**Background**

A builder of coating lines sells from a catalogue to small finishing shops. These shops still spray powder by hand, in booths where the powder cloud can ignite. They need a floor-standing painting robot arm that carries two powder guns and reaches round a hanging workpiece.

**Goals**

- Six axes, 2,000 mm reach to the wrist point, and a 15 kg payload whose centre lies up to 150 mm in front of the tool face.
- 120 deg/s at waist and shoulder, 125 deg/s at the elbow, and 360 deg/s on each wrist axis.
- At least 270 degrees of swing at the waist. Each wrist axis turns one and a half turns each way, and the gun hoses must not catch or wrap.
- When the wrist reverses, the nozzles lag by 5 mm at most.
- The arm knows its position after a power cut.

**Constraints**

- The arm's own electrical parts must be protected by pressurisation to IEC 60079-2; the guns have their own approval.
- The foot fits a 700 x 700 mm floor area, and the arm works under a 3.5 m ceiling.
- At most 600 kg with the gun holder, so that a common forklift can place it.
- Tools seat on a 116 mm spigot with six M6 threads on a 102 mm circle, round a clear 70 mm hole. Each gun has three 6 mm hoses and one 4 mm cable.
- The cabinet stands outside the booth and supplies the motors with 200 V three-phase.
- 600 arms a year, at a factory cost of EUR 20,000 or less without cabinet and guns.
- The maker is a machine builder with a foundry and a gear shop. It can neither lap nor grind gear flanks.

# The design

**What the stretched arm asks for**

The worst static case is the arm held level with the tool straight ahead. I split the 2,000 mm reach into two links of 1,000 mm, so the arm can fold. With estimated masses of 75 kg for the lower arm, 80 kg for elbow and forearm and 25 kg for the wrist, the shoulder carries 9.81 x (15 x 2.33 + 25 x 2.0 + 80 x 1.2 + 75 x 0.45), about 2,100 N m. The elbow carries about 600 N m.

The shoulder axis stands 600 mm above the floor. Pointing straight up, the nozzles then reach about 600 + 2,000 + 530 = 3,130 mm, which leaves room under the ceiling.

**Getting eight lines past a wrist that keeps turning**

This decides the layout. A slim wrist with its hoses outside is the cheap choice. But one and a half turns round a 186 mm wrist wind up pi x 0.186 x 1.5 = 0.88 m of hose, in each direction, and the loop swings into the work. So the lines go through the wrist. I choose three rolling axes, each set at 60 degrees to the next, with a 70 mm bore all the way. The eight lines make a bundle of about 19 mm. They slide in two eyes on the forearm, drop into a trough along its top and pass through the wrist to a rubber grommet in the tool adapter. From the upper stand-off to the grommet, 2,570 mm of line shares the twist.

Motors in the wrist itself would be simple, but three motors with gearheads weigh 15.3 kg, and moving them from 1.25 m to 2 m adds 113 N m at the shoulder. They would also put electrical parts beyond the wrist's turning seams. I keep them in the elbow housing, from where three tubular shafts drive three concentric ring gears. The first gear turns wrist body 1. The second drives one bevel pair and the third drives two.

The wrist ratio is 102/18 x 9 = 51. A 2.4 N m motor gives 2.4 x 51 x 0.8 = 98 N m. The payload's centre lies at most 0.34 m off axis 4, which asks for 50 N m.

Since I can neither lap nor grind flanks, the bevels get straight stub teeth, milled, induction hardened and superfinished. Their seats are ground last, from the pitch cone, so the teeth run true to the bearings. Shims set each pair to 0.06 mm of backlash. Each wrist pinion sits in a cartridge that swings on a dowel until its mesh is right. This costs some lost motion and saves buying lapped gear sets.

**The three large joints**

Motor and encoder cables outside the arm would each need their own protection in the powder cloud. I therefore buy hollow cycloidal reducers and lead the harness through the middle of each. A ground steel tube with a lip seal keeps grease off the wires. The reducers' own main bearings carry the links.

- Shoulder: 34 x 112/26 = 146:1 on a 23.5 N m motor. The motor could give 2,750 N m, so the reducer's 2,450 N m is the limit, against 2,100 needed.
- Elbow: 39 x 96/26 = 144:1 on 7.2 N m gives 830 N m, against 600.
- Waist: 35 x 112/26 = 151:1 on the same 7.2 N m motor. It only accelerates the arm. At the 2,500 N m peak and about 335 kg m2 it reaches 120 deg/s in 0.3 s.

One motor type serves waist and elbow, one pinion serves all three joints, and the wrist has three identical motors. That is where the cost aim shows most.

The stops of waist and shoulder are steel crush cups, 35 mm across with a 2 mm wall. The shoulder drive can push with 5,700/0.209 = 27 kN, or 130 MPa in the cup's wall, which it bears. In an overrun it folds at an estimated 50 kN. Over 70 % of its free wall that takes 1,200 J in the 37 mm cup and 1,750 J in the 53 mm one, against estimates of 900 and 1,530 J. A rubber buffer would survive, but its force rises from zero, so it needs about twice the travel for the same energy and peak force.

**Hollow castings as the pressurised enclosure**

Base, turret, lower arm, elbow and forearm are linked chambers. Purge air runs by hose and pipe to the far end of the forearm and sweeps back past every motor. Welded boxes would need long, tight seams on every unit. At 600 a year, sand castings cost less, and pressure dies a metre long would not pay back.

Base and turret are ductile iron, since their weight loads neither shoulder nor elbow. The castings beyond the shoulder are A356 aluminium, because iron with the same walls would weigh 2.6 times as much. The lower arm is about 147 x 176 mm at mid-length with an 11 mm wall. Its static bending stress there is about 5 MPa, so stiffness and casting set the wall. The large castings carry about 1.5 degrees of draft, and only their seats, seams, raised pads and holes are machined. Flat covers are laser-cut from 4 and 6 mm steel on die-cut rubber gaskets. The wrist's spur gears are turned and hobbed from 42CrMo4.

**Wires, and what stays live**

Motor power and encoder signals enter through a plate at the rear of the base, and their wires climb as one tree. In each hollow axis they lie loose in a braid, tied on both sides. The waist twists its 440 mm run by 150 degrees, or 340 deg/m.

A small board on a side door carries the lithium cell that keeps the encoders' count. This circuit stays live when the purge is off, so each branch has 1.1 kilohm in series. A short in the arm then draws about 3 mA. The pressure switch's loop to the purge module stays live too.

**Building and servicing it**

Turret, reducers and motors go together first, then onto the base. The lower arm follows. The wrist is built on a bench and bolted to the empty forearm, which stands nose down while each shaft drops onto its spline. The wrist motors plug in behind on a dowelled plate. The forearm joins the elbow housing, and that joins the lower arm. Then the harness goes in through the open doors and covers; it is replaced whole. The cartridge screws can be eased from behind, so the meshes can be set with the wrist closed.

**Check against the brief**

- Reach 2,000 mm: met. Payload 15 kg: met on the torques above, which rest on estimated masses.
- Speeds: to be tested. The shoulder motor turns at 2,930 rpm, within its 3,000. The others need 3,015 at the waist, 3,000 at the elbow and 3,060 at the wrist, so they are ordered to run up to 3,100. A wrist axis reaches 360 deg/s alone. Motor 6 follows the sum of all three turns, so they cannot all run at full speed the same way; whether the buyer's painting needs that is still to be asked.
- Waist swing: met, 300 degrees against 270.
- Wrist turns: met for each axis, with two turns each way. When the turns add up, the gun lines set the limit: programs should keep the sum within about 860 degrees for lasting hose life. One and a half turns on all three at once would make 1,620, so the controller must hold that limit, and the buyer has yet to say whether it is enough. The lines cannot wrap round the wrist, but they still loop freely beside the forearm, so whether they catch there is to be tested.
- Nozzle lag: not yet shown to stay within 5 mm. Axis 6 loses 0.10/76.5 + 2 x 0.06/54 + (0.07/8.5 + 0.0009)/5.67 = 5.1 mrad, where 0.0009 is the gearhead's 3 arcmin, and axes 4 and 5 lose 2.9 and 3.7. With all three reversing at their longest levers that is about 4 mm, before shafts and couplings wind up. Where run-out opens the ring gears' backlash from 0.10 to 0.17 mm, it is about 5 mm. So the ring gears' seats must be ground true to their teeth, like the bevels', and the wind-up worked out; then the lag is to be tested.
- Position after a power cut: met by the cell.
- IEC 60079-2: missed as yet, since the purge hose twists further than it should. The battery and pressure switch circuits are live without the purge, so they need their own proof of safety, which is also still to come.
- Foot: met, about 570 x 602 mm over the legs and the rear ears, within 700 x 700. Ceiling: met, about 3.13 m under 3.5 m.
- Mass, at most 600 kg: met at the specified 487 kg with gun holder. My estimate for the whole arm with the castings as they stand is nearer 525 kg, so the first arm gets weighed.
- Tool seat, gun lines and 200 V supply: met, with a 116 mm spigot, six M6 on 102 mm round a 70 mm bore, three 6 mm hoses and a 4 mm cable to each gun, and 200 V motors.
- Cost: not costed. Shared motors and pinions, sand castings and milled bevels serve it, but the parts list must be priced against the EUR 20,000 before release.

Three needs are still missed in the model that follows: a stop for the elbow, a purge hose that bears its twist, and a forward stop that keeps the arm off the floor. All three must be met before release. The elbow has no hard stop and relies on controller and brake. An overrun could crush someone, so it needs crush cups at both ends of its swing, sized for its own energy; their weight adds to the shoulder's load. I still have to work out a folding force that the elbow's smaller reducer bears, and lugs that lead it into the lower arm's rim, which is only 9 mm thick there. The 8 mm purge hose twists more than the 250 deg/m advised for it. If it splits, the motors may no longer be swept, so it must give way to a hose rated for the 355 deg/m of the worst joint, which may be stiffer to lay. That hose has still to be found, and tried in the elbow's bends. The shoulder's forward stop stands at 131 degrees from upright, where the elbow's axis would lie 56 mm below the floor, so its cup must move to where it halts the elbow above the floor. That alone isn't enough: with the elbow folded 60 degrees past square, the wrist is in the base at 71 degrees already, while the level arm needs 90. So the cup's place has to be worked out together with the elbow's stops.

Other weak spots are left to the controller and the installation. A folded arm can swing its guns into the turret and its wrist into the base, and elbow, forearm and guns can reach the floor, so the controller gets a closed zone round turret and base and another above the floor. If it fails, someone under the arm could be crushed. So a fence with an interlocked gate is part of every installation. The crush cups need a drop test, and the first turret castings should be cut open at the floor to look for shrinkage.

design.py (build123d, millimetres) builds the pieces and their assembly, and ends with product, the parts list, where each made piece names the folder of its shop programs. Its other words: bodies: what moves as one, the first standing still; joins: how the copies of a body hold; joints: a tree, each at 0 in the pose drawn; loops: pins that close a linkage; couples: gears, screws, belts and cables; order: each copy with the way it comes from, and how far; show: about six seconds of the product at work; stands: false if it is held, hung or bolted down; mounted: what a wall, door or bench holds; yearly: how many are made in a year; spec: the ratings, loads, sizes and flows of such a product; drives: what moves each axis; tools: tool points with their payload; harnesses: wires and cables with their ends, holds and runs, cut to length; tolerances: datums, sizes and fits that matter, by piece. Part 1 of 5:

FILE: design.py
"""Six-axis pressurised painting robot, reach 2,000, payload 15 kg, with a hollow three-roll wrist and two powder guns."""

import functools
import math
from bisect import bisect
from itertools import accumulate
from typing import NamedTuple

from build123d import *


# ---------------------------------------------------------------- axes
SHOULDER_HEIGHT = 600
ARM_LENGTH = 1000
FOREARM_LENGTH = 1000
WRIST_ANGLE = 60  # between axes 4 and 5, and between 5 and 6
WRIST_LINK = 125  # along axis 5, from axis 4 to axis 6
POSE = dict(S=-13, L=-10, U=-60, R=72, B=-77.65, T=0)
LIMITS = dict(S=(-150, 150), L=(-65, 130), U=(-65, 150), R=(-720, 720), B=(-720, 720), T=(-720, 720))

# ---------------------------------------------------------------- threads, fits, draft
PITCH = {3: 0.5, 4: 0.7, 5: 0.8, 6: 1.0, 8: 1.25, 10: 1.5, 12: 1.75, 16: 2.0}  # ISO 261 coarse
CLEARANCE = {3: 3.4, 4: 4.5, 5: 5.5, 6: 6.6, 8: 9, 10: 11, 12: 13.5, 16: 17.5}  # ISO 273 medium
HEAD = {3: (5.5, 2.5), 4: (7, 3), 5: (8.5, 4), 6: (10, 5), 8: (13, 6), 10: (16, 8), 12: (18, 10), 16: (24, 14)}  # ISO 4762: head, key
FINE = 1.5  # pitch of ring nuts and grease plugs
PLAY = 0.04  # off a spigot that slides into its bore
LARGE_PLAY = 0.12  # the same over 150 across, in aluminium
HUB_PLAY = 0.02  # the same between a ground seat and the ground bore of a gear
REDUCER_PLAY = 0.1  # on a milled seat, as the spigot of a bought reducer has its size
SNUG = 0.02  # interference of a thin-section ring that has only one shoulder: m5, M6
NIP = 0.2  # between two pieces that are screwed together on a bearing's ring, so that they clamp the ring
FITTED_NIP = 0.02  # the same on bevel gear 5, whose joint face is ground to suit its bearing: the screws close it, and the web stays flat
LEAD_IN = 0.5
DRAFT, PAD_BLEND = 1.5, 4
GASKET_SHEET, GASKET = 1.5, 1.2  # as cut, and as squeezed under its cover
COVER_SHEET = 4


# ---------------------------------------------------------------- main joints
class Reducer(NamedTuple):
    """A hollow cycloidal reducer. z = 0 is the seat of its case, +z points to its output face, and its motor lies on +x."""
    spigot: float
    spigot_length: float
    flange: float
    flange_length: float
    case: float
    carrier: float
    face: float
    case_circle: float
    case_bolts: int
    case_thread: int
    output_circle: float
    teeth: int  # of the centre gear
    ratio: int


HEAVY = Reducer(310, 12, 376, 28, 304, 270, 88, 344, 16, 12, 232, 112, 34)  # axis 2
LARGE = Reducer(280, 12, 347, 28, 284, 250, 88, 316, 12, 12, 216, 112, 35)  # axis 1
SMALL = Reducer(240, 10, 284, 20, 244, 230, 74, 265, 10, 10, 204, 96, 39)  # axis 3
OUTPUT_ANGLES = [way * a for a in (15, 75, 105, 135, 165) for way in (1, -1)]
MAIN_MODULE, MAIN_PINION_TEETH = 2, 26
GEAR_ROOM, MOTOR_SEAT = 40, 64  # depths behind the case's seat
CENTRE_GEAR_FACE, CENTRE_GEAR_WIDTH, CENTRE_GEAR_WEB = 18, 18, 8
INPUT_PILOT, INPUT_CIRCLE = 84, 102
TUBE_OD, TUBE_BORE, TUBE_COLLAR, TUBE_SEAT = 70, 62, 75, 70.06
TUBE_SEAL, TUBE_CONE = (TUBE_OD, 90, 10), (66, 5.5)  # DIN 3760, and the tip and length of the 20 degree cone that opens its lip
MOTOR_PILOT, MOTOR_CORD = 3, 5  # length of a motor's pilot, and the cord of the O-ring under it
MOTOR_SHAFT, MOTOR_SHOULDER, MOTOR_SHAFT_END, MOTOR_KEY = 24, 8, 37, 8  # DIN 6885 key 8 x 7


class Motor(NamedTuple):
    """An AC servo motor. z = 0 is its flange face and the shaft points to +z; the lengths count back from the face."""
    square: float
    corner: float
    flange: float
    pilot: float
    circle: float
    thread: int
    stator: float
    brake: float
    encoder: float
    socket: float  # thread of the round power socket
    socket_place: tuple


MOTOR_180 = Motor(180, 34, 18, 114.3, 200, 12, 141, 184, 212, 40, (-47, 10))  # 3.7 kW, axis 2
MOTOR_130 = Motor(130, 24, 12, 110, 145, 8, 120, 160, 195, 23, (-13, 22))  # 1.5 kW, axes 1 and 3
MOTOR_80 = Motor(80, 12, 8, 70, 90, 6, 82, 120, 145, 17, (-8, 13))  # 750 W, axes 4 to 6
GEARHEAD_LENGTH, GEARHEAD_PILOT, GEARHEAD_CIRCLE, GEARHEAD_RATIO = 84, 50, 68, 9
GEARHEAD_SHAFT, GEARHEAD_SHAFT_END = 16, 36
COUPLING_OD, COUPLING_LENGTH, COUPLING_HUB, COUPLING_START = 56, 58, 20, 14
COUPLING_JAWS, JAW_LENGTH, SPIDER_CORE = 4, 16, 28

# ---------------------------------------------------------------- stops and grease ways
# Each stop is a mild steel cup with a plastic head, on a cast lug of the turret. It bears all that the drive can push with, 27 kN. In an overrun it folds
# at 50 kN over 70 % of its wall, and is then renewed: 1200 J on axis 1 and 1750 J on axis 2, where arm, load and rotor bring 900 and 1530 J at full speed
CRUSH_CUP, CRUSH_WALL, CRUSH_FLOOR, CRUSH_LENGTH = 35, 2, 3, dict(short=37, long=53)
CUP_HEAD, CUP_SEAT = 4, 36  # the seat lies so far behind the place where the cup's axis touches the dog's circle
DOG_ANGLE, OVERRUN = 16, 1  # width of the cast dogs that they meet, and the degrees past the range at which they do
GREASE_WAY, GREASE_RING, INLET_PLUG = 6, (10, 2), (10, 8)

# ---------------------------------------------------------------- base
FOOT, FOOT_THICK = 550, 22
COLUMN_FOOT, COLUMN_TOP, COLUMN_HEIGHT, BASE_WALL = 476, 462, 326, 9
LEG_ROOT, LEG_TIP, LEG_TOP, LEG_REACH, LEG_WALL, LEG_BLEND = 176, 104, 252, 356, 8, 12
ARCH_WIDTH, ARCH_HEIGHT, ARCH_BACK = 190, 180, 172
REAR_ANCHOR = (130, 290)  # on an ear of the foot, so that a socket spanner passes the cable entry
ANCHORS = [(side * x, y) for x, y in ((248, 108), (248, -108), (108, -248), REAR_ANCHOR) for side in (1, -1)]
ENTRY_FACE, ENTRY_HEIGHT, ENTRY_RIM, DOOR_SIZE = 256, 172, 22, (156, 200, 26)
ENTRY_SIZE, ENTRY_DROP = (228, 200, 26), 14  # at the rear; the way under the deck has its middle so far below the plate's
FLOOR_COVER, FLOOR_THICK, FLOOR_SEAT, FLOOR_OPENING, FLOOR_CIRCLE = 316, 6, 16, 272, 296

# ---------------------------------------------------------------- turret: a facet is the bearing and the rise of its normal, and a point
TURRET_SEAT, TURRET_FLANGE, TURRET_FLANGE_TOP, TURRET_WALL = 330, 490, 363, 8
SHOULDER_SEAT, SHOULDER_FLANGE, SHOULDER_FLANGE_BACK = 218, 444, 188
TURRET_SEAM_HEIGHT, TURRET_SEAM_SLOPE = 690, 48
TURRET_FRONT, TURRET_PEAK, TURRET_CORNER, TURRET_ROUND = -188, (146, 0, 852), (-242, 0, 421), 50
TURRET_FACETS = [(-90, 0, (0, TURRET_FRONT, 0)), (-40, -12, (108, TURRET_FRONT, 464)), (-140, -26, (-174, TURRET_FRONT, 500)), (-90, 67.5, (0, 0, 868)),
                 *[facet for side in (1, -1) for facet in ((side * DRAFT, 0, (202, 0, 0)), (side * 3, 55, TURRET_PEAK), (180 + side * 3, -52, TURRET_CORNER))],
                 (0, -90, (0, 0, 280)), (180, 90 - TURRET_SEAM_SLOPE, (0, 0, 790)),  # beyond the flange and the seam
                 (90, 0, (0, 214, 0)), (45, 0, (150, 150, 0)), (135, 0, (-170, 170, 0)), (90, 55, (0, 0, 864)), (90, 30, (0, 214, 660))]
MOTOR_2_ANGLE = 112.5  # above the axis and to its front
TURRET_COVER_HEIGHT = 150
TURRET_COVER_SIDES = [(-90, 25, 188), (-29, 33, 211), (0, 42, 216), (43, 38, 173), (67, 25, 181), (90, 20, 213), (124, 30, 283), (180, 44, 364), (-144, 35, 321)]  # on the seam: bearing, rise, distance
STOP_1_RADIUS, STOP_1_HEIGHT, BASE_DOG = 196, 308, 90  # in the well of the base, whose dog stands at the rear
STOP_2_RADIUS, STOP_2_X, ARM_DOG = 209, 235, 233  # in the gap at the shoulder; the arm's dog points down and forward

# ---------------------------------------------------------------- lower arm: rows are z, x0, x1, half depth
ARM_ROWS = [(60, 267, 318, 150), (130, 264, 345, 120), (200, 260, 398, 96), (260, 257, 407, 90), (500, 256, 403, 88),
            (720, 254, 400, 88), (790, 249, 394, 88), (860, 244, 345, 98), (925, 253, 300, 116)]
ARM_RIBS = [[(56, 263, 323, 160), (290, 278, 326, 79)], [(745, 276, 320, 78), (960, 257, 301, 138)]]  # they lead the rim of each cup into the arm's front and back
ARM_WALL, ARM_FULLNESS, RIB_FULLNESS = 11, 4.6, 14
SHOULDER_CUP, ELBOW_CUP, ELBOW_SKIRT = 344, 292, 310
SHOULDER_BOLTS, ELBOW_BOLTS = 335, 308  # x of the faces under the output bolts
SHOULDER_LID, ELBOW_LID, INNER_LID = 416, 400, 251  # x of the cover faces
LID_SIZE, INNER_LID_SIZE, INNER_LID_HEIGHT, LID_RIM = (288, 144, 72), (190, 116, 58), 485, 20
ARM_PAD_X, ARM_PAD_FACE, ARM_PADS = 333, 100, (308, 742)
HOSE_PADS = ((427, 304), (417, 685))  # x, z

# ---------------------------------------------------------------- elbow housing: rows are y, x0, x1, bottom, top, fullness (top, bottom)
ROOT = -375  # y of the joint with the forearm
ELBOW_SEAT, ELBOW_FLANGE, ELBOW_WALL = 214, 302, 8
ELBOW_ROWS = [(ROOT, -148, 148, -152, 86, (7, 3.5)), (-330, -149, 150, -152, 97, (6, 3.5)), (-260, -153, 157, -152, 124, (4.6, 3.6)),
              (-160, -162, 174, -152, 140, (3.6, 3.8)), (-60, -169, 184, -148, 147, (3.1, 3.6)), (60, -171, 180, -140, 151, (3, 3)),
              (140, -162, 166, -130, 140, (2.9, 3)), (256, -140, 150, -118, 124, (2.8, 3))]
ELBOW_COVER_ROWS = [(-300, -122, 250, -120, 88, (4.8, 3.8)), (-160, -164, 270, -127, 114, (4.2, 3.9)), (-60, -175, 280, -127, 125, (3.9, 3.7)),
                    (60, -176, 280, -120, 129, (3.6, 3.4)), (140, -168, 270, -111, 121, (3.4, 3.3)), (236, -158, 250, -103, 113, (3.1, 3.1))]
NECK_BLEND_ROWS = [(90, -235, 40, -134, 90, (2, 2.2)), (150, -198, 40, -134, 90, (2, 2.2)), (196, -138, 40, -112, 90, (2, 2.2))]  # x, y0, y1, bottom, top
ELBOW_SEAM_DISTANCE, ELBOW_SEAM_ANGLE = 56, 68
SCOOP_RADIUS, SCOOP_FLOOR = 70, 51
ROOT_FLANGE = 20
ROOT_SCREWS = [(i * x, z) for x, z in ((134, 63), (108, -112)) for i in (1, -1)]
ROOT_DOWELS = [(137, -20), (-137, -20)]

# ---------------------------------------------------------------- forearm: rows are y, half width, top, bottom, trough's half width and floor
FOREARM_ROWS = [(-385, 127, 72, -133, 46, 36), (-470, 120, 70, -129, 39, 15), (-570, 112, 67, -123, 38, -12),
                (-670, 109, 65, -119, 38, -32), (-768, 108, 64, -118, 38, -39)]
FOREARM_WALL, NOSE_WALL = 7, 16
NOSE_SCREWS = [(22, 94), (-22, 94)]  # outside, above the trough
NOSE_DOWELS = [(98, 4), (-98, 4)]
MOTOR_PLATE_THICK = 12
MOTOR_PLATE_SCREWS = [(i * x, z) for x, z in ((28, 10), (68, -105)) for i in (1, -1)]
MOTOR_PLATE_DOWELS = [(112, 8), (-112, 8)]
PIN_SEAT = 9  # each pair is a round dowel and a diamond pin, pressed in so deep
PURGE_SPOT, PURGE_PIPE, PURGE_ENDS = (75, 11), (6, 8), (-200, 330)  # on the motor plate; bore and outside; behind and before the plate

# ---------------------------------------------------------------- wrist: lengths count from the crossing of the axes
WRIST_BORE, WRIST_OD, COLLAR_OD = 70, 186, 244
MAIN_BEARING, FLANGE_BEARING = (150, 166, 8), (110, 126, 8)  # crossed rollers
MAIN_JOURNAL, FLANGE_JOURNAL = (bearing[0] - HUB_PLAY for bearing in (MAIN_BEARING, FLANGE_BEARING))  # g5: their inner rings slide on and are clamped
OUTER_BEARING, INNER_BEARING = (110, 126, 8), (80, 96, 8)  # thin section, four-point contact
PINION_BEARING, NEEDLE_BEARING = (20, 32, 10), (10, 14, 10)  # 3804 and HK1010
MAIN_SEAL, FLANGE_SEAL = (155, 163, 5), (115, 123, 5)  # PTFE lip seals of slim section
TAIL_SEAL, PINION_SEAL = (75, 90, 8), (20, 30, 7)  # DIN 3760
SHIM = 0.5  # behind a bevel gear; each is picked from 0.35 to 0.7, in steps of 0.025, to give its pair the drawn backlash
NUT_THREAD, NUT_RIM, RELIEF = 11, 4, 2.5
BEARING_4, BEARING_5, BEARING_6 = 103, 52, 54  # near faces of the three main bearings
BODY_1_REAR, BODY_1_PILOT, BODY_1_CIRCLE = 72, 160, 173
COLLAR_WALL, CARRIER_FRONT, COLLAR_REAR, CARRIER_REAR = 128, 214, 220, 236
COLLAR_BORE, CARRIER_PILOT, CARRIER_CIRCLE = 214, 220, 231
TIE_ANGLES, TIE_SEAT = (22.5, 67.5, 112.5, 157.5), 178  # screws that hold the wrist on the forearm from the front, under the collar
RING_MODULE, RING_TEETH, WRIST_PINION_TEETH, RING_WIDTH = 1.5, 102, 18, 14
RING_FACE = dict(R=140, B=160, T=189)
RING_BACKLASH = 0.1  # on average; it leaves 0.14 for the run-out of a hardened ring, at whose tightest place the cartridge is set to 0.03
SHAFT_ANGLE = dict(R=90, B=25, T=155)  # round axis 4 as seen from the elbow, 90 is straight down
SHAFT_CIRCLE = RING_MODULE * (RING_TEETH + WRIST_PINION_TEETH)
SPLINE_MODULE, SPLINE_TEETH, SPLINE_PLAY = 1, 17, 0.07
SHAFT_START, SPLINE_START, SPLINE_END, PINION_END = 241, 253, 269, 283
# The bevels' straight stub teeth are induction hardened to 56 HRC; their seats are then ground from the pitch cone, and so run true to it within 0.02.
# The flanks bear 610 MPa at most under the rated torque, where the hardened steel endures 1150.
BEVEL_MODULE, OUTER_BEVEL_TEETH, INNER_BEVEL_TEETH = 3, 52, 36
BEVEL_ADDENDUM, BEVEL_DEDENDUM, BEVEL_BACKLASH = 2.4, 3, 0.06
OUTER_SEATS, INNER_SEATS, LINK_SEATS = (64, 98), (50, 178), (47, 61)  # near faces of the bearing pairs
RING_4_CIRCLE, BEVEL_5_CIRCLE, BEVEL_6_CIRCLE = 137, 124, 90
ARM_DOWEL, DOWEL_SEAT = (6, 16), 7  # two carry the torque of each screwed bevel, pressed so deep into it: 110 MPa of shear at 280 N m
LINK_KEY, LINK_HUB, LINK_PILOT, LINK_SCREW = (5, 14), 98, 80, 77  # the link's pilot begins, and its set screws stand, at these heights
LINER_OD, LINER_LEG, LINER_COLLAR = 74, 40, (79.5, 31.5, 33.5)  # collar: diameter, from, to
X_RING, GLAND, GLAND_END = (72.62, 3.53), 80.2, 38  # AS568-233, squeezed 12 % between a liner and the gear that turns round it
FLANGE_OD, FLANGE_SPIGOT, FLANGE_CIRCLE, FLANGE_STEP, FLANGE_FACE = 140, 116, 102, 97, 110

# ---------------------------------------------------------------- gun fork and hose holders
ADAPTER_THICK, ADAPTER_BAR, BAR_FLAT = 8, (20, 48, 17), 2.5  # the bar's round ends are cut back by BAR_FLAT to seat the arms
FORK_THICK, FORK_WIDTH, FORK_POST, FORK_POST_D = 4, (13, 18), 217, 22
SWIVEL_DISC, SWIVEL_THICK, SWIVEL_STEM = 50, 4, (32, 22, 30)  # the stem's diameter, width over its flats, and height
GUN_ANGLE, GUN_LENGTH = 38, 272
LINE_SIZES = dict(powder=6, air=6, rinse=6, cable=4)  # of each gun: dense-phase powder, pattern air, rinsing air of the electrode, and power
STRAP_PITCH = 28  # between the two screws of the clamp's strap


# ================================================================ shapes that many pieces share
def polar(radius, angle):
    return radius * math.cos(math.radians(angle)), radius * math.sin(math.radians(angle))


def circle_of(diameter, count, start=0):
    return [polar(diameter / 2, start + 360 * k / count) for k in range(count)]


def facing(way, *origin):
    """A work plane that looks along one of the piece's axes; on upright faces its y points up."""
    z_dir, x_dir = {"+X": ((1, 0, 0), (0, 1, 0)), "-X": ((-1, 0, 0), (0, -1, 0)), "+Y": ((0, 1, 0), (-1, 0, 0)),
                    "-Y": ((0, -1, 0), (1, 0, 0)), "+Z": ((0, 0, 1), (1, 0, 0)), "-Z": ((0, 0, -1), (1, 0, 0))}[way]
    return Plane(origin, x_dir, z_dir)


def beside(plane, x=0, y=0, z=0, turn=0, flip=False):
    """A work plane given in the coordinates of another."""
    return Plane(plane.location * Pos(x, y, z) * Rot(0, 0, turn) * Rot(180 * flip, 0, 0))


def outline(*corners):
    """A polygon of corners (x, y) or (x, y, radius)."""
    ends = []
    for before, corner, after in zip((corners[-1], *corners), corners, (*corners[1:], corners[0])):
        here, radius = Vector(*corner[:2]), corner[2] if len(corner) > 2 else 0
        a, b = (Vector(*before[:2]) - here).normalized(), (Vector(*after[:2]) - here).normalized()
        half = math.acos(a.dot(b)) / 2
        leg = radius / math.tan(half)
        ends.append((here + a * leg, here + (a + b).normalized() * (radius / math.sin(half) - radius), here + b * leg))
    edges = []
    for (start, middle, end), following in zip(ends, (*ends[1:], ends[0])):
        if (end - start).length > 1e-6:
            edges.append(Edge.make_three_point_arc(start, middle, end))
        if (following[0] - end).length > 1e-6:
            edges.append(Edge.make_line(end, following[0]))
    face = Face(Wire(edges))
    return face if face.normal_at().Z > 0 else -face


def both_sides(*corners):
    """Corners on +x, followed by their mirror images."""
    return [*corners, *[(-c[0], *c[1:]) for c in reversed(corners)]]


def oblong(width, height, radius):
    return outline(*both_sides((width / 2, -height / 2, radius), (width / 2, height / 2, radius))).clean()


def grown(size, by):
    return size[0] + 2 * by, size[1] + 2 * by, size[2] + by


def prism(face, start, end, at=Plane.XY):
    return Solid.extrude(at.offset(start) * face, at.z_dir * (end - start))


def rod(d, start, end, at=Plane.XY):
    return Solid.make_cylinder(d / 2, end - start, at.offset(start))


def taper(size, start, end, at, angle=DRAFT):
    """An oblong that has its size on the plane and narrows along the plane's z."""
    with BuildPart() as boss:
        extrude(at.offset(start) * oblong(*grown(size, -start * math.tan(math.radians(angle)))), end - start, taper=angle)
    return boss.part


def drafted(face, half, at):
    """An outline on the parting plane, drawn out to both sides with draft."""
    with BuildPart() as block:
        extrude(at * face, half, both=True, taper=DRAFT)
    return block.part


def half_section(corners):
    """Corners (diameter, z), (diameter, z, chamfer) or (diameter, z, 0, radius) as a face in radius and z."""
    spots, points = [Vector(c[0] / 2, c[1]) for c in corners], []
    for before, here, after, corner in zip((spots[-1], *spots), spots, (*spots[1:], spots[0]), corners):
        ends = [here + (other - here).normalized() * corner[2] for other in (before, after)] if len(corner) == 3 else [here]
        points += [(p.X, p.Y, *corner[3:]) for p in ends]
    return outline(*points)


def lathe_section(corners, at=Plane.XY):
    """The sketch that is revolved about z."""
    return at.location * (Plane.XZ * half_section(corners))


def swept(corners, at=Plane.XY):
    """A round body with corners (diameter, z) or (diameter, z, radius)."""
    return Solid.revolve(Plane.XZ * outline(*[(c[0] / 2, *c[1:]) for c in corners]), 360, Axis.Z).moved(at.location)


# ---------------------------------------------------------------- sculpted bodies
def section(x, y0, y1, z0, z1, above, below):
    """A full oval across x that is widest at z = 0, the parting, and leans in from there by the draft."""
    y, half, edges = (y0 + y1) / 2, (y1 - y0) / 2, []
    for high, power in ((z1, above), (z0, below)):
        lean = math.tan(math.radians(DRAFT)) * abs(high)
        turns = [k * math.pi / 400 for k in range(401)]
        rise = [abs(math.sin(t)) ** (2 / power) if 0 < k < 400 else 0 for k, t in enumerate(turns)]
        fine = [Vector(x, y + (half - lean * r) * math.copysign(abs(math.cos(t)) ** (2 / power), math.cos(t)), high * r) for t, r in zip(turns, rise)]
        run = [0, *accumulate((b - a).length for a, b in zip(fine, fine[1:]))]
        spots = [(bisect(run, s := run[-1] * k / 12) - 1, s) for k in range(1, 12)]
        points = [fine[0], *(fine[i] + (fine[i + 1] - fine[i]) * ((s - run[i]) / (run[i + 1] - run[i])) for i, s in spots), fine[-1]]
        ways = [Vector(0, -lean, way * high).normalized() * (run[-1] / 12) for way in (1, -1)]
        edges.append(Edge.make_spline(points, ways, parameters=list(range(13)), scale=False))
    return Wire(edges)


def even(rows, count, crowd):
    """Rows at even steps, or crowding toward the far end, on curves that pass through the given ones and never overshoot them."""
    steps = [math.hypot(b[0] - a[0], max(abs(v - u) for u, v in zip(a[1:5], b[1:5]))) for a, b in zip(rows, rows[1:])]
    rates = [[(v - u) / h for u, v in zip(a, b)] for a, b, h in zip(rows, rows[1:], steps)]
    slopes = [rates[0], *([2 * p * q / (p + q) if p * q > 0 else 0 for p, q in zip(a, b)] for a, b in zip(rates, rates[1:])), rates[-1]]
    out = []
    for i in range(count):
        share = i / (count - 1)
        s, k = sum(steps) * (share + crowd * share ** 3 * (1 - share)), 0
        while k < len(steps) - 1 and s > steps[k]:
            s, k = s - steps[k], k + 1
        t, h = s / steps[k], steps[k]
        out.append([(1 + 2 * t) * (1 - t) ** 2 * a + t * (1 - t) ** 2 * h * p + t * t * (3 - 2 * t) * b + t * t * (t - 1) * h * q
                    for a, b, p, q in zip(rows[k], rows[k + 1], slopes[k], slopes[k + 1])])
    return out


def body(rows, at, wall=0, edge=0, count=20):
    """A smooth solid along the plane's x through rows (x, y0, y1, z0, z1, (fullness above, below)).
    With wall: the room inside it. With edge: its far end is closed, and rounded by that radius."""
    def slope(k, i):
        a, b = rows[max(k - 1, 0)], rows[min(k + 1, len(rows) - 1)]
        return (b[i] - a[i]) / (b[0] - a[0])

    laid = [(r[0], *(r[i] + wall * math.hypot(1, slope(k, i)) * (1 if i % 2 else -1) for i in range(1, 5)), *r[5]) for k, r in enumerate(rows)]
    if edge:
        (x, y0, y1, z0, z1, *full), radius = laid.pop(), edge - wall
        for angle in range(0, 76, 15):
            out, along = polar(radius, angle)
            laid.append((x - edge + along, y0 + radius - out, y1 - radius + out, z0 + radius - out, z1 - radius + out, *full))
    return Solid.make_loft([at * section(*row) for row in even(laid, count, 0.85 if edge else 0)])


def faceted(facets, radius, wall=0):
    """A block that is cut to flat facets, with every edge rounded. With wall: the room inside it."""
    with BuildPart() as block:
        Box(2400, 2400, 2400)
        for bearing, rise, point in facets:
            level, high = polar(1, rise)
            split(bisect_by=Plane(point, z_dir=(*polar(level, bearing), high)).offset(-radius), keep=Keep.BOTTOM)
        offset(amount=radius - wall)
    return block.part


# ---------------------------------------------------------------- machined features; each plane's z points out of the metal
class Pad(NamedTuple):
    """Cast bosses of one size (width, height, corner radius), faced flat on the plane."""
    name: str
    at: Plane
    size: tuple
    depth: float
    spots: list = [(0, 0)]
    rim: float = 0  # width of the face, if it surrounds an opening

    def solids(self, stock=0):
        return [taper(self.size, -self.depth, stock, beside(self.at, x, y)) for x, y in self.spots]


class Seat(NamedTuple):
    """Bores in line, as steps (diameter, depth), with a lead-in at the mouth."""
    name: str
    at: Plane
    steps: list
    spots: list = [(0, 0)]
    fits: tuple = ()  # diameters that are H7

    def solids(self):
        mouth = self.steps[0][0] + 2 * LEAD_IN
        corners = [(0, 1), (mouth, 1), (mouth, 0)]
        for (d, depth), top in zip(self.steps, (LEAD_IN, *(step[1] for step in self.steps))):
            corners += [(d, -top), (d, -depth)]
        bore = swept([*corners, (0, corners[-1][1])])
        return [self.at.location * Pos(x, y) * Rot(0, 0, 7) * bore for x, y in self.spots]


class Holes(NamedTuple):
    """Like holes that are drilled, tapped or reamed. sink: a counterbore's diameter, and its height above the plane."""
    name: str
    at: Plane
    spots: list
    d: float
    depth: float
    kind: str = "drilled"
    sink: tuple = ()
    fine: float = 0
    passage: float = 0  # the drill goes on to this depth
    reach: float = 0  # height of a wall close by
    point: float = 140  # of a carbide drill; a jig's drills have 118

    @property
    def pitch(self):
        return self.fine or PITCH[self.d]

    @property
    def drill(self):
        """Diameter, depth at that diameter, and depth of the point."""
        d, depth = self.d, self.depth
        if self.kind == "tapped":
            d, depth = d - self.pitch, max(depth + 2 * self.pitch, self.passage)
        elif self.kind == "reamed":
            d, depth = round(d - 0.2, 1), max(depth + 1, self.passage)
        return d, depth, depth + d / 2 * math.tan(math.radians(90 - self.point / 2))

    def solids(self):
        d, depth, point = self.drill
        corners = [(0, self.sink[1]), self.sink, (self.sink[0], 0), (self.d, 0)] if self.sink else [(0, 1), (self.d, 1)]
        corners += [(self.d, -self.depth)] + ([(d, -self.depth), (d, -depth)] if d < self.d else []) + [(0, -point)]
        hole = swept(corners)
        return [self.at.location * Pos(x, y) * hole for x, y in self.spots]


def raise_pads(*pads):
    for pad in pads:
        add(pad.solids())


def blend_on(skin, solids, radius=PAD_BLEND):
    """Adds solids with a fillet round their roots."""
    add(solids)
    fillet(skin.edges(Select.NEW), radius)


def blend_in(skin, *pads):
    blend_on(skin, [solid for pad in pads for solid in pad.solids()])


def machine(*features):
    add([solid for feature in features for solid in feature.solids()], mode=Mode.SUBTRACT)


# ---------------------------------------------------------------- gear teeth, 20 degree involutes
def half_gap(module, teeth, radius, backlash):
    """Half the angle of the gap between two teeth at a radius, in radians."""
    pitch = module * teeth / 2

    def involute(r):
        angle = math.acos(min(1, pitch * math.cos(math.radians(20)) / r))
        return math.tan(angle) - angle

    return (math.pi * module + backlash) / 4 / pitch + involute(radius) - involute(pitch)


class Teeth(NamedTuple):
    """Spur teeth about z, one of them on +x."""
    module: float
    count: int
    start: float
    end: float
    backlash: float = 0.16

    @property
    def tip(self):
        return self.module * (self.count + 2)

    def solids(self):
        pitch = self.module * self.count / 2
        root, top = pitch - 1.25 * self.module, self.tip / 2 + 0.1
        foot = max(root, pitch * math.cos(math.radians(20)))

        def point(r, way):
            return polar(r, way * math.degrees(half_gap(self.module, self.count, r, self.backlash)))

        edges = [Edge.make_three_point_arc(*(point(r, way) for r in (foot, (foot + top) / 2, top))) for way in (1, -1)]
        edges += [Edge.make_line(point(root, way), point(foot, way)) for way in (1, -1) if foot > root]
        edges += [Edge.make_line(point(root, 1), point(root, -1)), Edge.make_three_point_arc(point(top, 1), (top + 0.5, 0), point(top, -1))]
        gap = prism(Face(Wire(edges)), self.start - 1, self.end + 1)
        return [Rot(0, 0, 360 * (k + 0.5) / self.count) * gap for k in range(self.count)]


class Bevel(NamedTuple):
    """Bevel teeth on a cone of 60 degrees whose apex is the origin; the gear lies on +z, one tooth on +x."""
    count: int
    toe: float  # diameter at which the teeth end inside
    recess: float  # z of the face inside the teeth
    back: float  # z of the head's back

    @property
    def cone(self):
        return math.radians(90 - WRIST_ANGLE / 2)

    def flank(self, height):
        """The point of a gap's flank at a height above the pitch cone, at the heel; the gap lies on +x."""
        pitch = BEVEL_MODULE * self.count / 2
        radius = pitch / math.cos(self.cone) + height
        across = radius * half_gap(BEVEL_MODULE, self.count / math.cos(self.cone), radius, BEVEL_BACKLASH)
        return Vector(pitch + height * math.cos(self.cone), across, pitch / math.tan(self.cone) - height * math.sin(self.cone))

    @property
    def head(self):
        """The blank's corners, from the recess over the face cone to the back."""
        tip = self.flank(BEVEL_ADDENDUM)
        land = (self.toe / 2 + 0.6) * tip.Z / tip.X
        return [(self.toe, self.recess), (self.toe, land), (self.toe + 1.2, land), (2 * tip.X, tip.Z), (2 * tip.X, self.back, LEAD_IN)]

    def solids(self):
        side = [self.flank(height) for height in (-BEVEL_DEDENDUM, 0, BEVEL_ADDENDUM + 0.3)]
        other = [Vector(p.X, -p.Y, p.Z) for p in side]

        def across(scale):
            a, b = [p * scale for p in side], [p * scale for p in other]
            return Wire([Edge.make_three_point_arc(*a), Edge.make_line(a[2], b[2]), Edge.make_three_point_arc(*b[::-1]), Edge.make_line(b[0], a[0])])

        gap = Solid.make_loft([across((self.toe - 4) / (BEVEL_MODULE * self.count)), across(1.07)], ruled=True)
        return [Rot(0, 0, 360 * (k + 0.5) / self.count) * gap for k in range(self.count)]


class Keyway(NamedTuple):
    """A DIN 6885 keyway in a hub, on +x; top counts from the axis."""
    width: float
    top: float
    start: float
    end: float

    def solids(self):
        return [Solid.make_box(self.top, self.width, self.end - self.start, Plane((0, -self.width / 2, self.start)))]


class Keyways(NamedTuple):
    """Four keyways in a hub, a quarter turn apart."""
    width: float
    top: float
    start: float
    end: float

    def solids(self):
        return [Rot(0, 0, angle) * Solid.make_box(self.top / 2, self.width, self.end - self.start, Plane((self.top / 2, -self.width / 2, self.start))) for angle in range(0, 360, 90)]


class SplineSocket(NamedTuple):
    """The broached socket for an involute spline."""
    teeth: Teeth

    def solids(self):
        return [(rod(self.teeth.tip + 0.16, self.teeth.start, self.teeth.end) - self.teeth.solids()).solid()]


class KeySeat(NamedTuple):
    """The seat of a DIN 6885 A key in a shaft, or a like slot along it."""
    width: float
    length: float
    floor: float
    middle: float
    side: str = "+X"

    @property
    def at(self):
        return beside(facing(self.side, 0, 0, self.middle), z=self.floor, turn=90)

    def solids(self):
        return [prism(oblong(self.length, self.width, self.width / 2), 0, self.width, self.at)]


class Scallops(NamedTuple):
    """Seats for screw heads, plunged into a sloping flank with the large end mill."""
    at: Plane
    spots: list
    height: float
    d: float = 20

    def solids(self):
        return [rod(self.d, 0, self.height, beside(self.at, x, y)) for x, y in self.spots]


class Notches(NamedTuple):
    """Four notches in the rim of a nut, for a hook spanner."""
    rim: float
    floor: float
    width: float = 6
    depth: float = 5

    def solids(self):
        notch = prism(Pos(self.rim / 2, 0) * oblong(2 * self.depth, self.width, self.width / 2), self.floor, self.floor + self.width)
        return [Rot(0, 0, angle) * notch for angle in (45, 135, 225, 315)]


def centre_distance(reducer):
    return MAIN_MODULE * (reducer.teeth + MAIN_PINION_TEETH) / 2


def case_spots(reducer):
    return circle_of(reducer.case_circle, reducer.case_bolts, 180 / reducer.case_bolts)


def output_spots(reducer):
    return [polar(reducer.output_circle / 2, angle) for angle in OUTPUT_ANGLES]


def motor_pad(axis, at, reducer, motor):
    return Pad(f"seat of motor {axis}", beside(at, centre_distance(reducer), 0, -MOTOR_SEAT, flip=True), (motor.square, motor.square, motor.corner), 46)


def gear_boss(at, reducer):
    """The wall behind a reducer's gear room and tube seal."""
    around = MAIN_MODULE * (reducer.teeth + 6) + 22
    return swept([(0, 0), (reducer.flange + 6, 0), (reducer.flange + 2, -32, 8), (around + 2, -32, 6), (around, -GEAR_ROOM - 11, 10), (122, -GEAR_ROOM - 11),
                  (108, 4 - MOTOR_SEAT), (0, 4 - MOTOR_SEAT)], beside(at, turn=180))


def drive_cuts(axis, at, reducer, motor):
    """What a housing needs for a reducer's case on the plane, and for the motor behind it."""
    seat = motor_pad(axis, at, reducer, motor).at
    gear_room = MAIN_MODULE * (reducer.teeth + 6)
    return [Seat(f"seat of reducer {axis}", at, [(reducer.spigot + REDUCER_PLAY, reducer.spigot_length + 1), (gear_room, GEAR_ROOM),
                                                 (TUBE_SEAL[1], GEAR_ROOM + TUBE_SEAL[2]), (TUBE_OD + 6, MOTOR_SEAT)], fits=(TUBE_SEAL[1],)),
            Holes(f"case of reducer {axis}", at, case_spots(reducer), reducer.case_thread, 20, "tapped"),
            Seat(f"pilot of motor {axis}", seat, [(motor.pilot, MOTOR_PILOT + 0.8 * MOTOR_CORD), (64, MOTOR_SEAT - 16)], fits=(motor.pilot,)),
            Holes(f"motor {axis}", seat, circle_of(motor.circle, 4, 45), motor.thread, 16, "tapped")]


BRACKET_HOLES, BRACKET_SHEET = [(-8, 0), (8, 0)], 4


def bracket_pad(at, depth):
    return Pad("seat of the tie bracket", at, (36, 24, 11), depth)


def bracket_holes(at):
    return Holes("tie bracket", at, BRACKET_HOLES, 5, 9, "tapped")


def earth_hole(at, **face):
    return Holes("earth screw", at, [(0, 0)], 5, 9, "tapped", **face)


def grease_outlet(at, passage):
    return Holes("grease outlet", at, [(0, 0)], 12, 13, "tapped", sink=(19, 9), fine=FINE, passage=passage)


def grease_inlet(mouth, seat, reducer, depth):
    """A slanted drilling from outside to a depth under the seat of a reducer's output. The grease goes on through the output and
    the cycloid stage to the gear room, and leaves by the outlet there."""
    end = seat.from_local_coords((0, reducer.output_circle / 2, depth))
    at, length = Plane(mouth, z_dir=Vector(mouth) - end), round((Vector(mouth) - end).length) - 1
    step = max(length - 12 * GREASE_WAY, 0)  # a long way is stepped: the tapping drill goes on so far
    return [Holes("grease inlet", at, [(0, 0)], INLET_PLUG[0], 16, "tapped", fine=1, passage=step, point=118),
            Holes("grease way", at.offset(-step), [(0, 0)], GREASE_WAY, length - step, point=118),
            Holes("grease way and its O-ring", beside(seat, 0, reducer.output_circle / 2, 0.8 * GREASE_RING[1], flip=True), [(0, 0)], GREASE_WAY + 2, depth + 2,
                  sink=(GREASE_RING[0] + 2 * GREASE_RING[1], 2), reach=50)]


def stop_rays(dog, limits, radius, cup):
    """For each end of a range: the ray that the dog has reached when the cup is partly folded, and the way in which the cup looks."""
    ahead = math.degrees(math.atan((CRUSH_LENGTH[cup] + CUP_HEAD - CUP_SEAT) / (radius - CRUSH_CUP / 2)))
    return [(dog - way * (DOG_ANGLE / 2 + OVERRUN + ahead) - limit, way) for way, limit in zip((-1, 1), limits)]


def cup_holes(at, radius, rays):
    return [Holes("crush cup", Plane(at.location * Rot(0, 0, angle) * facing("+Y" if way > 0 else "-Y", radius, -way * CUP_SEAT, 0).location), [(0, 0)],
                  6, 12, "tapped", point=118) for angle, way in rays]


def behind_cup(ray, *corners):
    """Corners (along the ray, behind the cup's seat) in the plane of the stop."""
    return [(*tuple(Vector(out, -ray[1] * (CUP_SEAT + back)).rotate(Axis.Z, ray[0]))[:2], 2) for out, back in corners]


def dog_outline(angle, inner, outer):
    return outline(*[(*polar(radius, angle + way * DOG_ANGLE / 2), 3) for radius, way in ((inner, -1), (outer, -1), (outer, 1), (inner, 1))])


def zero_mark(at):
    """A drilled dot; at an axis's zero it stands opposite the mark on the next link."""
    return Holes("zero mark", at, [(0, 0)], 3, 0.8, point=118)


# ================================================================ base
DECK = TURRET_SEAT - LARGE.face
DECK_UNDERSIDE = DECK - 22
ENTRIES = [facing("+Y", 0, ENTRY_FACE, ENTRY_HEIGHT), facing("+X", ENTRY_FACE, 0, ENTRY_HEIGHT), facing("-X", -ENTRY_FACE, 0, ENTRY_HEIGHT)]
ENTRY_SIZES = [ENTRY_SIZE, DOOR_SIZE, DOOR_SIZE]
ENTRY_SCREWS = {size: [(i * (size[0] / 2 - inset), y) for i in (1, -1) for y in (-72, 0, 72)] + [(i * 26, j * 89) for i in (1, -1) for j in (1, -1)]
                for size, inset in ((ENTRY_SIZE, 10), (DOOR_SIZE, 12))}
BASE_FRONT, BASE_SOLE = facing("-Y", 0, -241, 0), facing("-Z", 0, 0, 0)
BASE_PORT = beside(BASE_FRONT, 30, 277, -9)
BASE_INLET = grease_inlet((30, -238, 278), facing("-Z", 0, 0, DECK), LARGE, 15)
BASE_EARTH = facing("-Z", -30, 62, DECK_UNDERSIDE - 8)
BASE_BRACKET = beside(facing("+Y", -34, -141, 112), turn=90)  # on the back of the arch
RIM_SCREWS = [Holes("rim screw", Plane(Rot(0, 0, angle) * facing("-Y", 0, -231.3, 312).location * Rot(-1.2, 0, 0)), [(0, 0)], 5, 12, "tapped", point=118) for angle in (39, -39)]
BASE_DRILLINGS = [*BASE_INLET[:2], bracket_holes(BASE_BRACKET)._replace(point=118), *RIM_SCREWS]
DECK_BOLTS = Holes("output of reducer 1", facing("-Z", 0, 0, DECK_UNDERSIDE), output_spots(LARGE), CLEARANCE[12], 24, sink=(22, 4))
BASE_PADS = [*[Pad("cable entry", at, size, depth, rim=30) for at, size, depth in zip(ENTRIES, ENTRY_SIZES, (62, 44, 44))],
             Pad("front pad", BASE_FRONT, (25, 66, 12.5), 14, [(0, 228)]), Pad("zero mark", BASE_FRONT, (18, 18, 3), 14, [(0, 274)])]
BASE_CUTS = [Seat("seat of the floor cover", BASE_SOLE, [(FLOOR_COVER + 4, FLOOR_SEAT), (FLOOR_OPENING, 38)]),
             Holes("floor cover", BASE_SOLE.offset(-FLOOR_SEAT), circle_of(FLOOR_CIRCLE, 10), 6, 11, "tapped"),
             Holes("dowels", BASE_SOLE, [(-256, 160), (256, 160)], 12, FOOT_THICK + 1, "reamed"), DECK_BOLTS,
             Holes("anchors", facing("+Z", 0, 0, FOOT_THICK - 2), ANCHORS, CLEARANCE[16], FOOT_THICK, sink=(32, 4)),
             Seat("seat of the output of reducer 1", facing("+Z", 0, 0, DECK + 4), [(LARGE.carrier + REDUCER_PLAY, 4), (90, 30)]),
             *[Holes("entry plate", at, ENTRY_SCREWS[size], 6, 13, "tapped") for at, size in zip(ENTRIES, ENTRY_SIZES)],
             earth_hole(BASE_EARTH, sink=(26, 4)),
             Holes("front pad", BASE_FRONT, [(0, 207), (0, 249)], 6, 10, "tapped"), BASE_INLET[2]]


def entry_window(size):
    return oblong(size[0] - 2 * ENTRY_RIM, size[1] - 2 * ENTRY_RIM, 16)


def legs(inset):
    """The four sloping legs, or with an inset the pockets under them."""
    sole = -1 if inset else 0
    side = outline((180, sole), (LEG_REACH - inset, sole), (LEG_REACH - 2 - inset, 58 - inset / 3, 30 - inset),
                   (200 - inset, LEG_TOP + 34 - inset / 3), (180, LEG_TOP + 34 - inset / 3))
    with BuildPart() as leg:
        extrude(Plane.XZ * side, LEG_ROOT, both=True)
        plan = outline(*both_sides((LEG_ROOT / 2 + 14 - inset, 170), (LEG_TIP / 2 - 4 - inset, LEG_REACH + 16)))
        extrude(beside(Plane.XY, z=-2, turn=-90) * plan, 300, taper=DRAFT, mode=Mode.INTERSECT)
        fillet([e for e in leg.edges() if e.center().X > 230 and e.bounding_box().size.Z > 2], 16 - inset)
    return [Rot(0, 0, angle) * leg.part for angle in (45, 135, 225, 315)]


def arch(wall):
    half, top = ARCH_WIDTH / 2 + wall, ARCH_HEIGHT + wall
    return prism(outline(*both_sides((half + 4, FOOT_THICK + 1 - 2 * wall), (half, top, 70 + wall))), ARCH_BACK - wall, 290, Plane.XZ)


@functools.cache
def base_skin():
    way, half, (x, y) = BASE_INLET[0].at, FOOT / 2, REAR_ANCHOR
    foot = [(half, -half, 50), (half, half, 50), (x + 60, half, 20), (x + 24, y + 27, 20), (x - 24, y + 27, 20), (x - 60, half, 20)]
    level = Plane(way.origin, (way.z_dir.X, way.z_dir.Y, 0), (0, 0, 1))
    with BuildPart() as rib:  # carries the grease way across the well
        add(taper((104, 18, 4), -42, 10, beside(level, -61)))
        split(bisect_by=Plane(way.origin, way.z_dir, way.z_dir.cross(level.y_dir)).offset(7.5), keep=Keep.BOTTOM)
    with BuildPart() as skin:
        add(swept([(0, 0), (COLUMN_FOOT, 0), (COLUMN_TOP, COLUMN_HEIGHT, 4), (0, COLUMN_HEIGHT)]))
        add(legs(0))
        fillet([edge for edge in skin.edges(Select.NEW) if edge.center().Z > 1], LEG_BLEND)
        extrude(outline(*both_sides(*foot)), FOOT_THICK, taper=2)
        raise_pads(*BASE_PADS)
        add(taper((28, 28, 14), -6, 4, BASE_PORT))
        add(swept([(0, COLUMN_HEIGHT + 1), (COLUMN_TOP - 2 * BASE_WALL, COLUMN_HEIGHT + 1), (COLUMN_TOP - 2 * BASE_WALL - 6, DECK - 2, 8),
                   (LARGE.carrier + 40, DECK - 2), (LARGE.carrier + 24, DECK + 4), (0, DECK + 4)]), mode=Mode.SUBTRACT)  # well for the reducer
        extrude(Plane.XY.offset(DECK - 4) * dog_outline(BASE_DOG, STOP_1_RADIUS - 18, COLUMN_TOP / 2 - 1), COLUMN_HEIGHT - DECK + 3, taper=1)
        add(rib.part)
    return skin.part


@functools.cache
def base_room():
    """The pressurised chamber with its three entries, the pockets of the legs and the front arch."""
    chamber = COLUMN_TOP - 2 * BASE_WALL + 4
    with BuildPart() as pockets:
        add(legs(LEG_WALL))
        add(swept([(0, -2), (COLUMN_FOOT - 1, -2), (COLUMN_TOP - 1, COLUMN_HEIGHT), (0, COLUMN_HEIGHT)]), mode=Mode.SUBTRACT)
        split(bisect_by=Plane.XY.offset(205), keep=Keep.BOTTOM)
    with BuildPart() as room:
        add(swept([(0, 35), (FLOOR_COVER + 20, 35), (FLOOR_COVER + 60, 16), (chamber + 8, 16, 8), (chamber, DECK - 18, 10),
                   (LARGE.carrier + 40, DECK - 18), (LARGE.carrier, DECK_UNDERSIDE - 2), (0, DECK_UNDERSIDE - 2)]))
        add([arch(BASE_WALL), taper((20, 20, 10), -10, 2, BASE_EARTH), *bracket_pad(BASE_BRACKET, 24).solids()], mode=Mode.SUBTRACT)
        for at, size in zip(ENTRIES, ENTRY_SIZES):
            add([prism(entry_window(size), -22, 8, at), prism(Pos(0, -ENTRY_DROP) * oblong(size[0] - 2 * ENTRY_RIM - 4, 124, 16), -60, 0, at)])
        add([pockets.part, arch(0)])
    return room.part


def make_base():
    with BuildPart() as base:
        add(base_skin())
        add(base_room(), mode=Mode.SUBTRACT)
        machine(*BASE_CUTS)
        machine(*BASE_DRILLINGS)
    return base.part


# ================================================================ turret and its cover
UPRIGHT = Plane((0, 0, 0), (0, 0, 1), (0, 1, 0))  # rows along z, parted at y = 0
AXIS_1 = beside(facing("-Z", 0, 0, TURRET_SEAT), turn=-132)  # motor 1 stands at the left rear
AXIS_2 = beside(facing("+X", SHOULDER_SEAT, 0, SHOULDER_HEIGHT), turn=MOTOR_2_ANGLE)
TURRET_SEAM = Plane(Pos(0, 0, TURRET_SEAM_HEIGHT) * Rot(0, -TURRET_SEAM_SLOPE, 0))
TURRET_OPENING = [(209, -14, 40), (72, 139, 60), (-45, 191, 60), (-182, 191, 60), (-336, 89, 40), (-339, -40, 40), (-247, -165, 40), (125, -165, 34)]
TURRET_COVER_SCREWS = [(205, -37), (187, -74), (164, -116), (100, -176), (10, -176), (-120, -176), (-249, -173), (-346, -46), (-340, 91), (-185, 199), (-45, 201), (75, 150), (170, 52)]
TURRET_BRACKET = beside(facing("+Z", -8, -60, TURRET_SEAT + MOTOR_SEAT))
TURRET_PORTS = [facing("-Y", -8, -190, 408), facing("-Y", 168, -206, 550)]

TURRET_PADS = [Pad("lower pads", facing("-Y", 0, -228, 402), (33, 76, 16.5), 96, [(-95, 0), (56, 0)]),
               Pad("upper pads", facing("-Y", 0, -206, 552), (27, 72, 13.5), 56, [(-25, 0), (54, 0)]),
               Pad("zero mark", facing("-Y", -8, -196, 382), (18, 18, 3), 26)]
TURRET_FACES = [Pad("face for reducer 1", AXIS_1, (LARGE.flange + 9,) * 2 + (LARGE.flange / 2 + 4.5,), 14, rim=44),
                Pad("face for reducer 2", AXIS_2, (HEAVY.flange + 4,) * 2 + (HEAVY.flange / 2 + 2,), 6, rim=44)]
STOP_1, STOP_2 = Plane.XY.offset(STOP_1_HEIGHT), facing("+X", STOP_2_X, 0, SHOULDER_HEIGHT)
STOP_1_RAYS = stop_rays(BASE_DOG, LIMITS["S"], STOP_1_RADIUS, "short")
STOP_2_RAYS = stop_rays(ARM_DOG, [-limit for limit in reversed(LIMITS["L"])], STOP_2_RADIUS, "long")
STOP_1_HOLES, STOP_2_HOLES = cup_holes(STOP_1, STOP_1_RADIUS, STOP_1_RAYS), cup_holes(STOP_2, STOP_2_RADIUS, STOP_2_RAYS)
TURRET_SEATS = [motor_pad(1, AXIS_1, LARGE, MOTOR_130), motor_pad(2, AXIS_2, HEAVY, MOTOR_180), bracket_pad(TURRET_BRACKET, 16)]
TURRET_CUTS = [*drive_cuts(1, AXIS_1, LARGE, MOTOR_130), *drive_cuts(2, AXIS_2, HEAVY, MOTOR_180), bracket_holes(TURRET_BRACKET),
               Holes("top of the cover", TURRET_SEAM, TURRET_COVER_SCREWS[:3], 6, 12, "tapped", passage=21), Holes("cover", TURRET_SEAM, TURRET_COVER_SCREWS[3:], 6, 12, "tapped"),
               Holes("lower pads", TURRET_PADS[0].at, [(x, y) for x, _ in TURRET_PADS[0].spots for y in (-22, 22)], 12, 20, "tapped"),
               Holes("upper pads", TURRET_PADS[1].at, [(x, y) for x, _ in TURRET_PADS[1].spots for y in (-23, 23)], 8, 14, "tapped"),
               Holes("movable stop dogs", facing("-Z", 0, 0, TURRET_SEAT), [polar(223, -a) for a in (195, 225, 255)], CLEARANCE[12], 35),
               grease_outlet(TURRET_PORTS[0], 92), Holes("grease way 1", facing("-Z", -8, -104, TURRET_SEAT + GEAR_ROOM), [(0, 0)], 9, 39),
               grease_outlet(TURRET_PORTS[1], 118), Holes("grease way 2", facing("+X", SHOULDER_SEAT - GEAR_ROOM, -94, 550), [(0, 0)], 9, 11)]


@functools.cache
def turret_form(wall=0):
    return faceted(TURRET_FACETS, TURRET_ROUND, wall)


def turret_cover_form(wall=0):
    sides = [(bearing, rise, polar(distance, bearing)) for bearing, rise, distance in TURRET_COVER_SIDES]
    return faceted([*sides, (0, 90, (0, 0, TURRET_COVER_HEIGHT)), (0, -90, (0, 0, -TURRET_COVER_HEIGHT))], TURRET_ROUND + 20, wall)


def stop_lugs():
    """The block between the two cups of axis 1, and a lug behind each cup of axis 2."""
    left, right = (behind_cup(ray, (STOP_1_RADIUS - 18, 0), (STOP_1_RADIUS + 18, 0)) for ray in STOP_1_RAYS)
    lug = [(STOP_2_RADIUS + out, back) for out, back in ((-19, 0), (20, 0), (0, 36), (-28, 36))]
    return [prism(outline(*left, *right[::-1]), -CRUSH_CUP / 2 - 1, TURRET_SEAT + 15 - STOP_1_HEIGHT, STOP_1),
            *[prism(outline(*behind_cup(ray, *lug)), SHOULDER_FLANGE_BACK + 12 - STOP_2_X, CRUSH_CUP / 2 + 1, STOP_2) for ray in STOP_2_RAYS]]


@functools.cache
def turret_skin():
    back = SHOULDER_FLANGE_BACK - SHOULDER_SEAT
    with BuildPart() as flange:
        add(swept([(0, TURRET_SEAT + 12), (TURRET_FLANGE - 28, TURRET_SEAT + 12), (TURRET_FLANGE - 22, TURRET_SEAT + 1), (TURRET_FLANGE, TURRET_SEAT + 1),
                   (TURRET_FLANGE, TURRET_FLANGE_TOP - 10, 12), (TURRET_FLANGE - 12, TURRET_FLANGE_TOP + 1), (0, TURRET_FLANGE_TOP + 1)]))
        add(drafted(Pos(0, TURRET_FLANGE_TOP - 50) * oblong(600, 100, 0), 260, Plane.XZ), mode=Mode.INTERSECT)
    with BuildPart() as rib:  # a gusset from the flat front to the rim of the shoulder flange
        add(taper((140, 38, 4), -100, 0, facing("-Y", 130, -SHOULDER_FLANGE / 2, 580)))
        split(bisect_by=Plane((84, TURRET_FRONT, 0), z_dir=(*polar(1, -104), 0)), keep=Keep.BOTTOM)
        fillet(rib.faces().sort_by(Axis.Y)[0].edges(), 3)
    with BuildPart() as skin:
        add(turret_form())
        split(bisect_by=TURRET_SEAM, keep=Keep.BOTTOM)
        split(bisect_by=Plane.XY.offset(TURRET_FLANGE_TOP - 16), keep=Keep.TOP)
        blend_on(skin, flange.part, 6)
        blend_on(skin, swept([(0, -3), (SHOULDER_FLANGE, -3, 3), (SHOULDER_FLANGE, back + 2, 6), (400, back - 6, 12), (310, back - 70), (0, back - 70)],
                             beside(AXIS_2, turn=-90 - MOTOR_2_ANGLE)), 7)
        blend_on(skin, rib.part, 6)
        blend_in(skin, TURRET_PADS[1])
        add([taper((24, 40, 4), -70, 0, facing("-Y", x, -218, 370)) for x, _ in TURRET_PADS[0].spots])  # webs under the lower pads
        add([taper((34, 74, 12), -24, 3, beside(TURRET_PORTS[0], 0, -20)), taper((34, 50, 15), -50, 1, beside(TURRET_PORTS[1], 0, 8))])
        add(stop_lugs())
        add(drafted(Pos(207, SHOULDER_HEIGHT + 221) * oblong(14, 24, 0), 16, Plane.XZ))  # zero mark of axis 2
        add(taper((26, 37, 8), -18, 0, facing("-Y", 56, -250, 338)))  # lug on the rim
        raise_pads(*TURRET_PADS[::2], *TURRET_FACES)
    return skin.part


@functools.cache
def turret_room():
    with BuildPart() as room:
        add(turret_form(TURRET_WALL))
        split(bisect_by=TURRET_SEAM.offset(-18), keep=Keep.BOTTOM)
        add(swept([(0, -41), (366, -41, 5), (286, -102), (0, -102)], beside(AXIS_2, turn=180)))
        split(bisect_by=AXIS_1.offset(-38), keep=Keep.BOTTOM)
        add([gear_boss(AXIS_1, LARGE), gear_boss(AXIS_2, HEAVY)], mode=Mode.SUBTRACT)
        add(prism(outline(*TURRET_OPENING), -20, 10, TURRET_SEAM))
        add(prism(oblong(184, 184, 35), -2, 60, TURRET_SEATS[1].at))  # way for motor 2
        add([prism(Pos(0, -22) * oblong(28, 72, 13), -102, 0, TURRET_PORTS[0]), prism(Pos(8, 0) * oblong(44, 28, 13), -130, 0, TURRET_PORTS[1])], mode=Mode.SUBTRACT)
        machine(*TURRET_SEATS)
    return room.part


def make_turret():
    with BuildPart() as turret:
        add(turret_skin())
        add(turret_room(), mode=Mode.SUBTRACT)
        machine(*TURRET_CUTS, *STOP_1_HOLES, *STOP_2_HOLES)
    return turret.part


def cup_bore(length):
    return Holes("screw", Plane.XY.offset(CRUSH_FLOOR), [(0, 0)], CLEARANCE[6], CRUSH_FLOOR + 0.5, sink=(CRUSH_CUP - 2 * CRUSH_WALL, length - CRUSH_FLOOR + 1))


def crush_cup(length):
    return turned([(0, 0), (CRUSH_CUP, 0), (CRUSH_CUP, length), (0, length)], cup_bore(length))


def make_short_crush_cup():
    return crush_cup(CRUSH_LENGTH["short"])


def make_long_crush_cup():
    return crush_cup(CRUSH_LENGTH["long"])


COVER_FLANGE, COVER_SEAT, COVER_WALL = 10, 7, 6


def cover_holes(screws):
    return Holes("cover screws", Plane.XY.offset(COVER_SEAT), screws, CLEARANCE[6], COVER_SEAT, sink=(13, 3), reach=150)


def screw_pockets(opening, screws, wall=0):
    """Cast pockets that are open to the outside of the dome."""
    rim, pockets = outline(*opening).outer_wire(), []
    for place in screws:
        outward = Vector(place) - rim.closest_points(Vector(place))[0]
        at = beside(Plane(place, outward, (0, 0, 1)), 20, 0, COVER_SEAT + 1.5, flip=True)
        pockets.append(taper(grown((57, 17, 8.5), wall), -170, wall, at))
    return pockets


def cover_skin(housing, dome, seam, opening, screws):
    """A dome on a flange that is flush with its housing, standing on their seam."""
    rim = seam.to_local_coords(housing().split(seam, Keep.BOTTOM).faces().filter_by(seam)[0])
    with BuildPart() as skin:
        add(dome())
        split(bisect_by=Plane.XY.offset(COVER_SEAT), keep=Keep.TOP)
        add(screw_pockets(opening, screws), mode=Mode.SUBTRACT)
        loft([Pos(0, 0, GASKET) * rim, Pos(0, 0, COVER_SEAT + 1.5) * scale(rim, 0.995, about=(0, 0, 0), mode=Mode.PRIVATE)], ruled=True)
    return skin.part


def cover_room(housing, dome, seam, opening, screws):
    with BuildPart() as room:
        add(dome(COVER_WALL))
        split(bisect_by=Plane.XY.offset(-8), keep=Keep.TOP)
        add(prism(Face(Wire.make_rect(1200, 1200), [outline(*opening).outer_wire()]), -9, COVER_FLANGE), mode=Mode.SUBTRACT)
        add(screw_pockets(opening, screws, COVER_WALL - 1), mode=Mode.SUBTRACT)
    return room.part


def domed_cover(*dome):
    with BuildPart() as cover:
        add(cover_skin(*dome))
        add(cover_room(*dome), mode=Mode.SUBTRACT)
        machine(cover_holes(dome[-1]))
    return cover.part


TURRET_DOME = (turret_form, turret_cover_form, TURRET_SEAM, TURRET_OPENING, TURRET_COVER_SCREWS)


def make_turret_cover():
    return domed_cover(*TURRET_DOME)


# ================================================================ lower arm: the origin is on axis 2, z runs to axis 3
OUTPUT_2, OUTPUT_3 = SHOULDER_SEAT + HEAVY.face, ELBOW_SEAT + SMALL.face
LID_OFFSET = LID_SIZE[0] / 2 - LID_SIZE[2]


def arm_end(x, upper):
    """A plane on the outer side of the arm, on one of its axes, with x along the arm toward the other."""
    return beside(facing("+X", x, 0, ARM_LENGTH * upper), turn=-90 if upper else 90)


def round_the_rim(size, on_end, on_side):
    """Screws in the middle of the rim of a cover with round ends."""
    radius, centre = size[2] - LID_RIM / 2, size[0] / 2 - size[2]
    end = [(centre + x, y) for x, y in (polar(radius, 180 * k / (on_end - 1) - 90) for k in range(on_end))]
    side = [(centre * (2 * (k + 1) / (on_side + 1) - 1), radius) for k in range(on_side)]
    return [(way * x, way * y) for way in (1, -1) for x, y in end + side]


LIDS = [beside(arm_end(SHOULDER_LID, False), LID_OFFSET), beside(arm_end(ELBOW_LID, True), LID_OFFSET)]
INNER_LID_AT = beside(facing("-X", INNER_LID, 0, INNER_LID_HEIGHT), turn=90)
LID_SCREWS, INNER_LID_SCREWS = round_the_rim(LID_SIZE, 5, 3), round_the_rim(INNER_LID_SIZE, 4, 1)
ARM_FLOORS = [(arm_end(SHOULDER_BOLTS, False), HEAVY), (arm_end(ELBOW_BOLTS, True), SMALL)]
ARM_FRONT = facing("-Y", ARM_PAD_X, -ARM_PAD_FACE, 0)
ARM_INLETS = [grease_inlet((OUTPUT_2, -SHOULDER_CUP / 2 - 5, -8), arm_end(OUTPUT_2, False), HEAVY, 12),
              grease_inlet((OUTPUT_3 + 2, ELBOW_CUP / 2 + 2, ARM_LENGTH), arm_end(OUTPUT_3, True), SMALL, 9)]
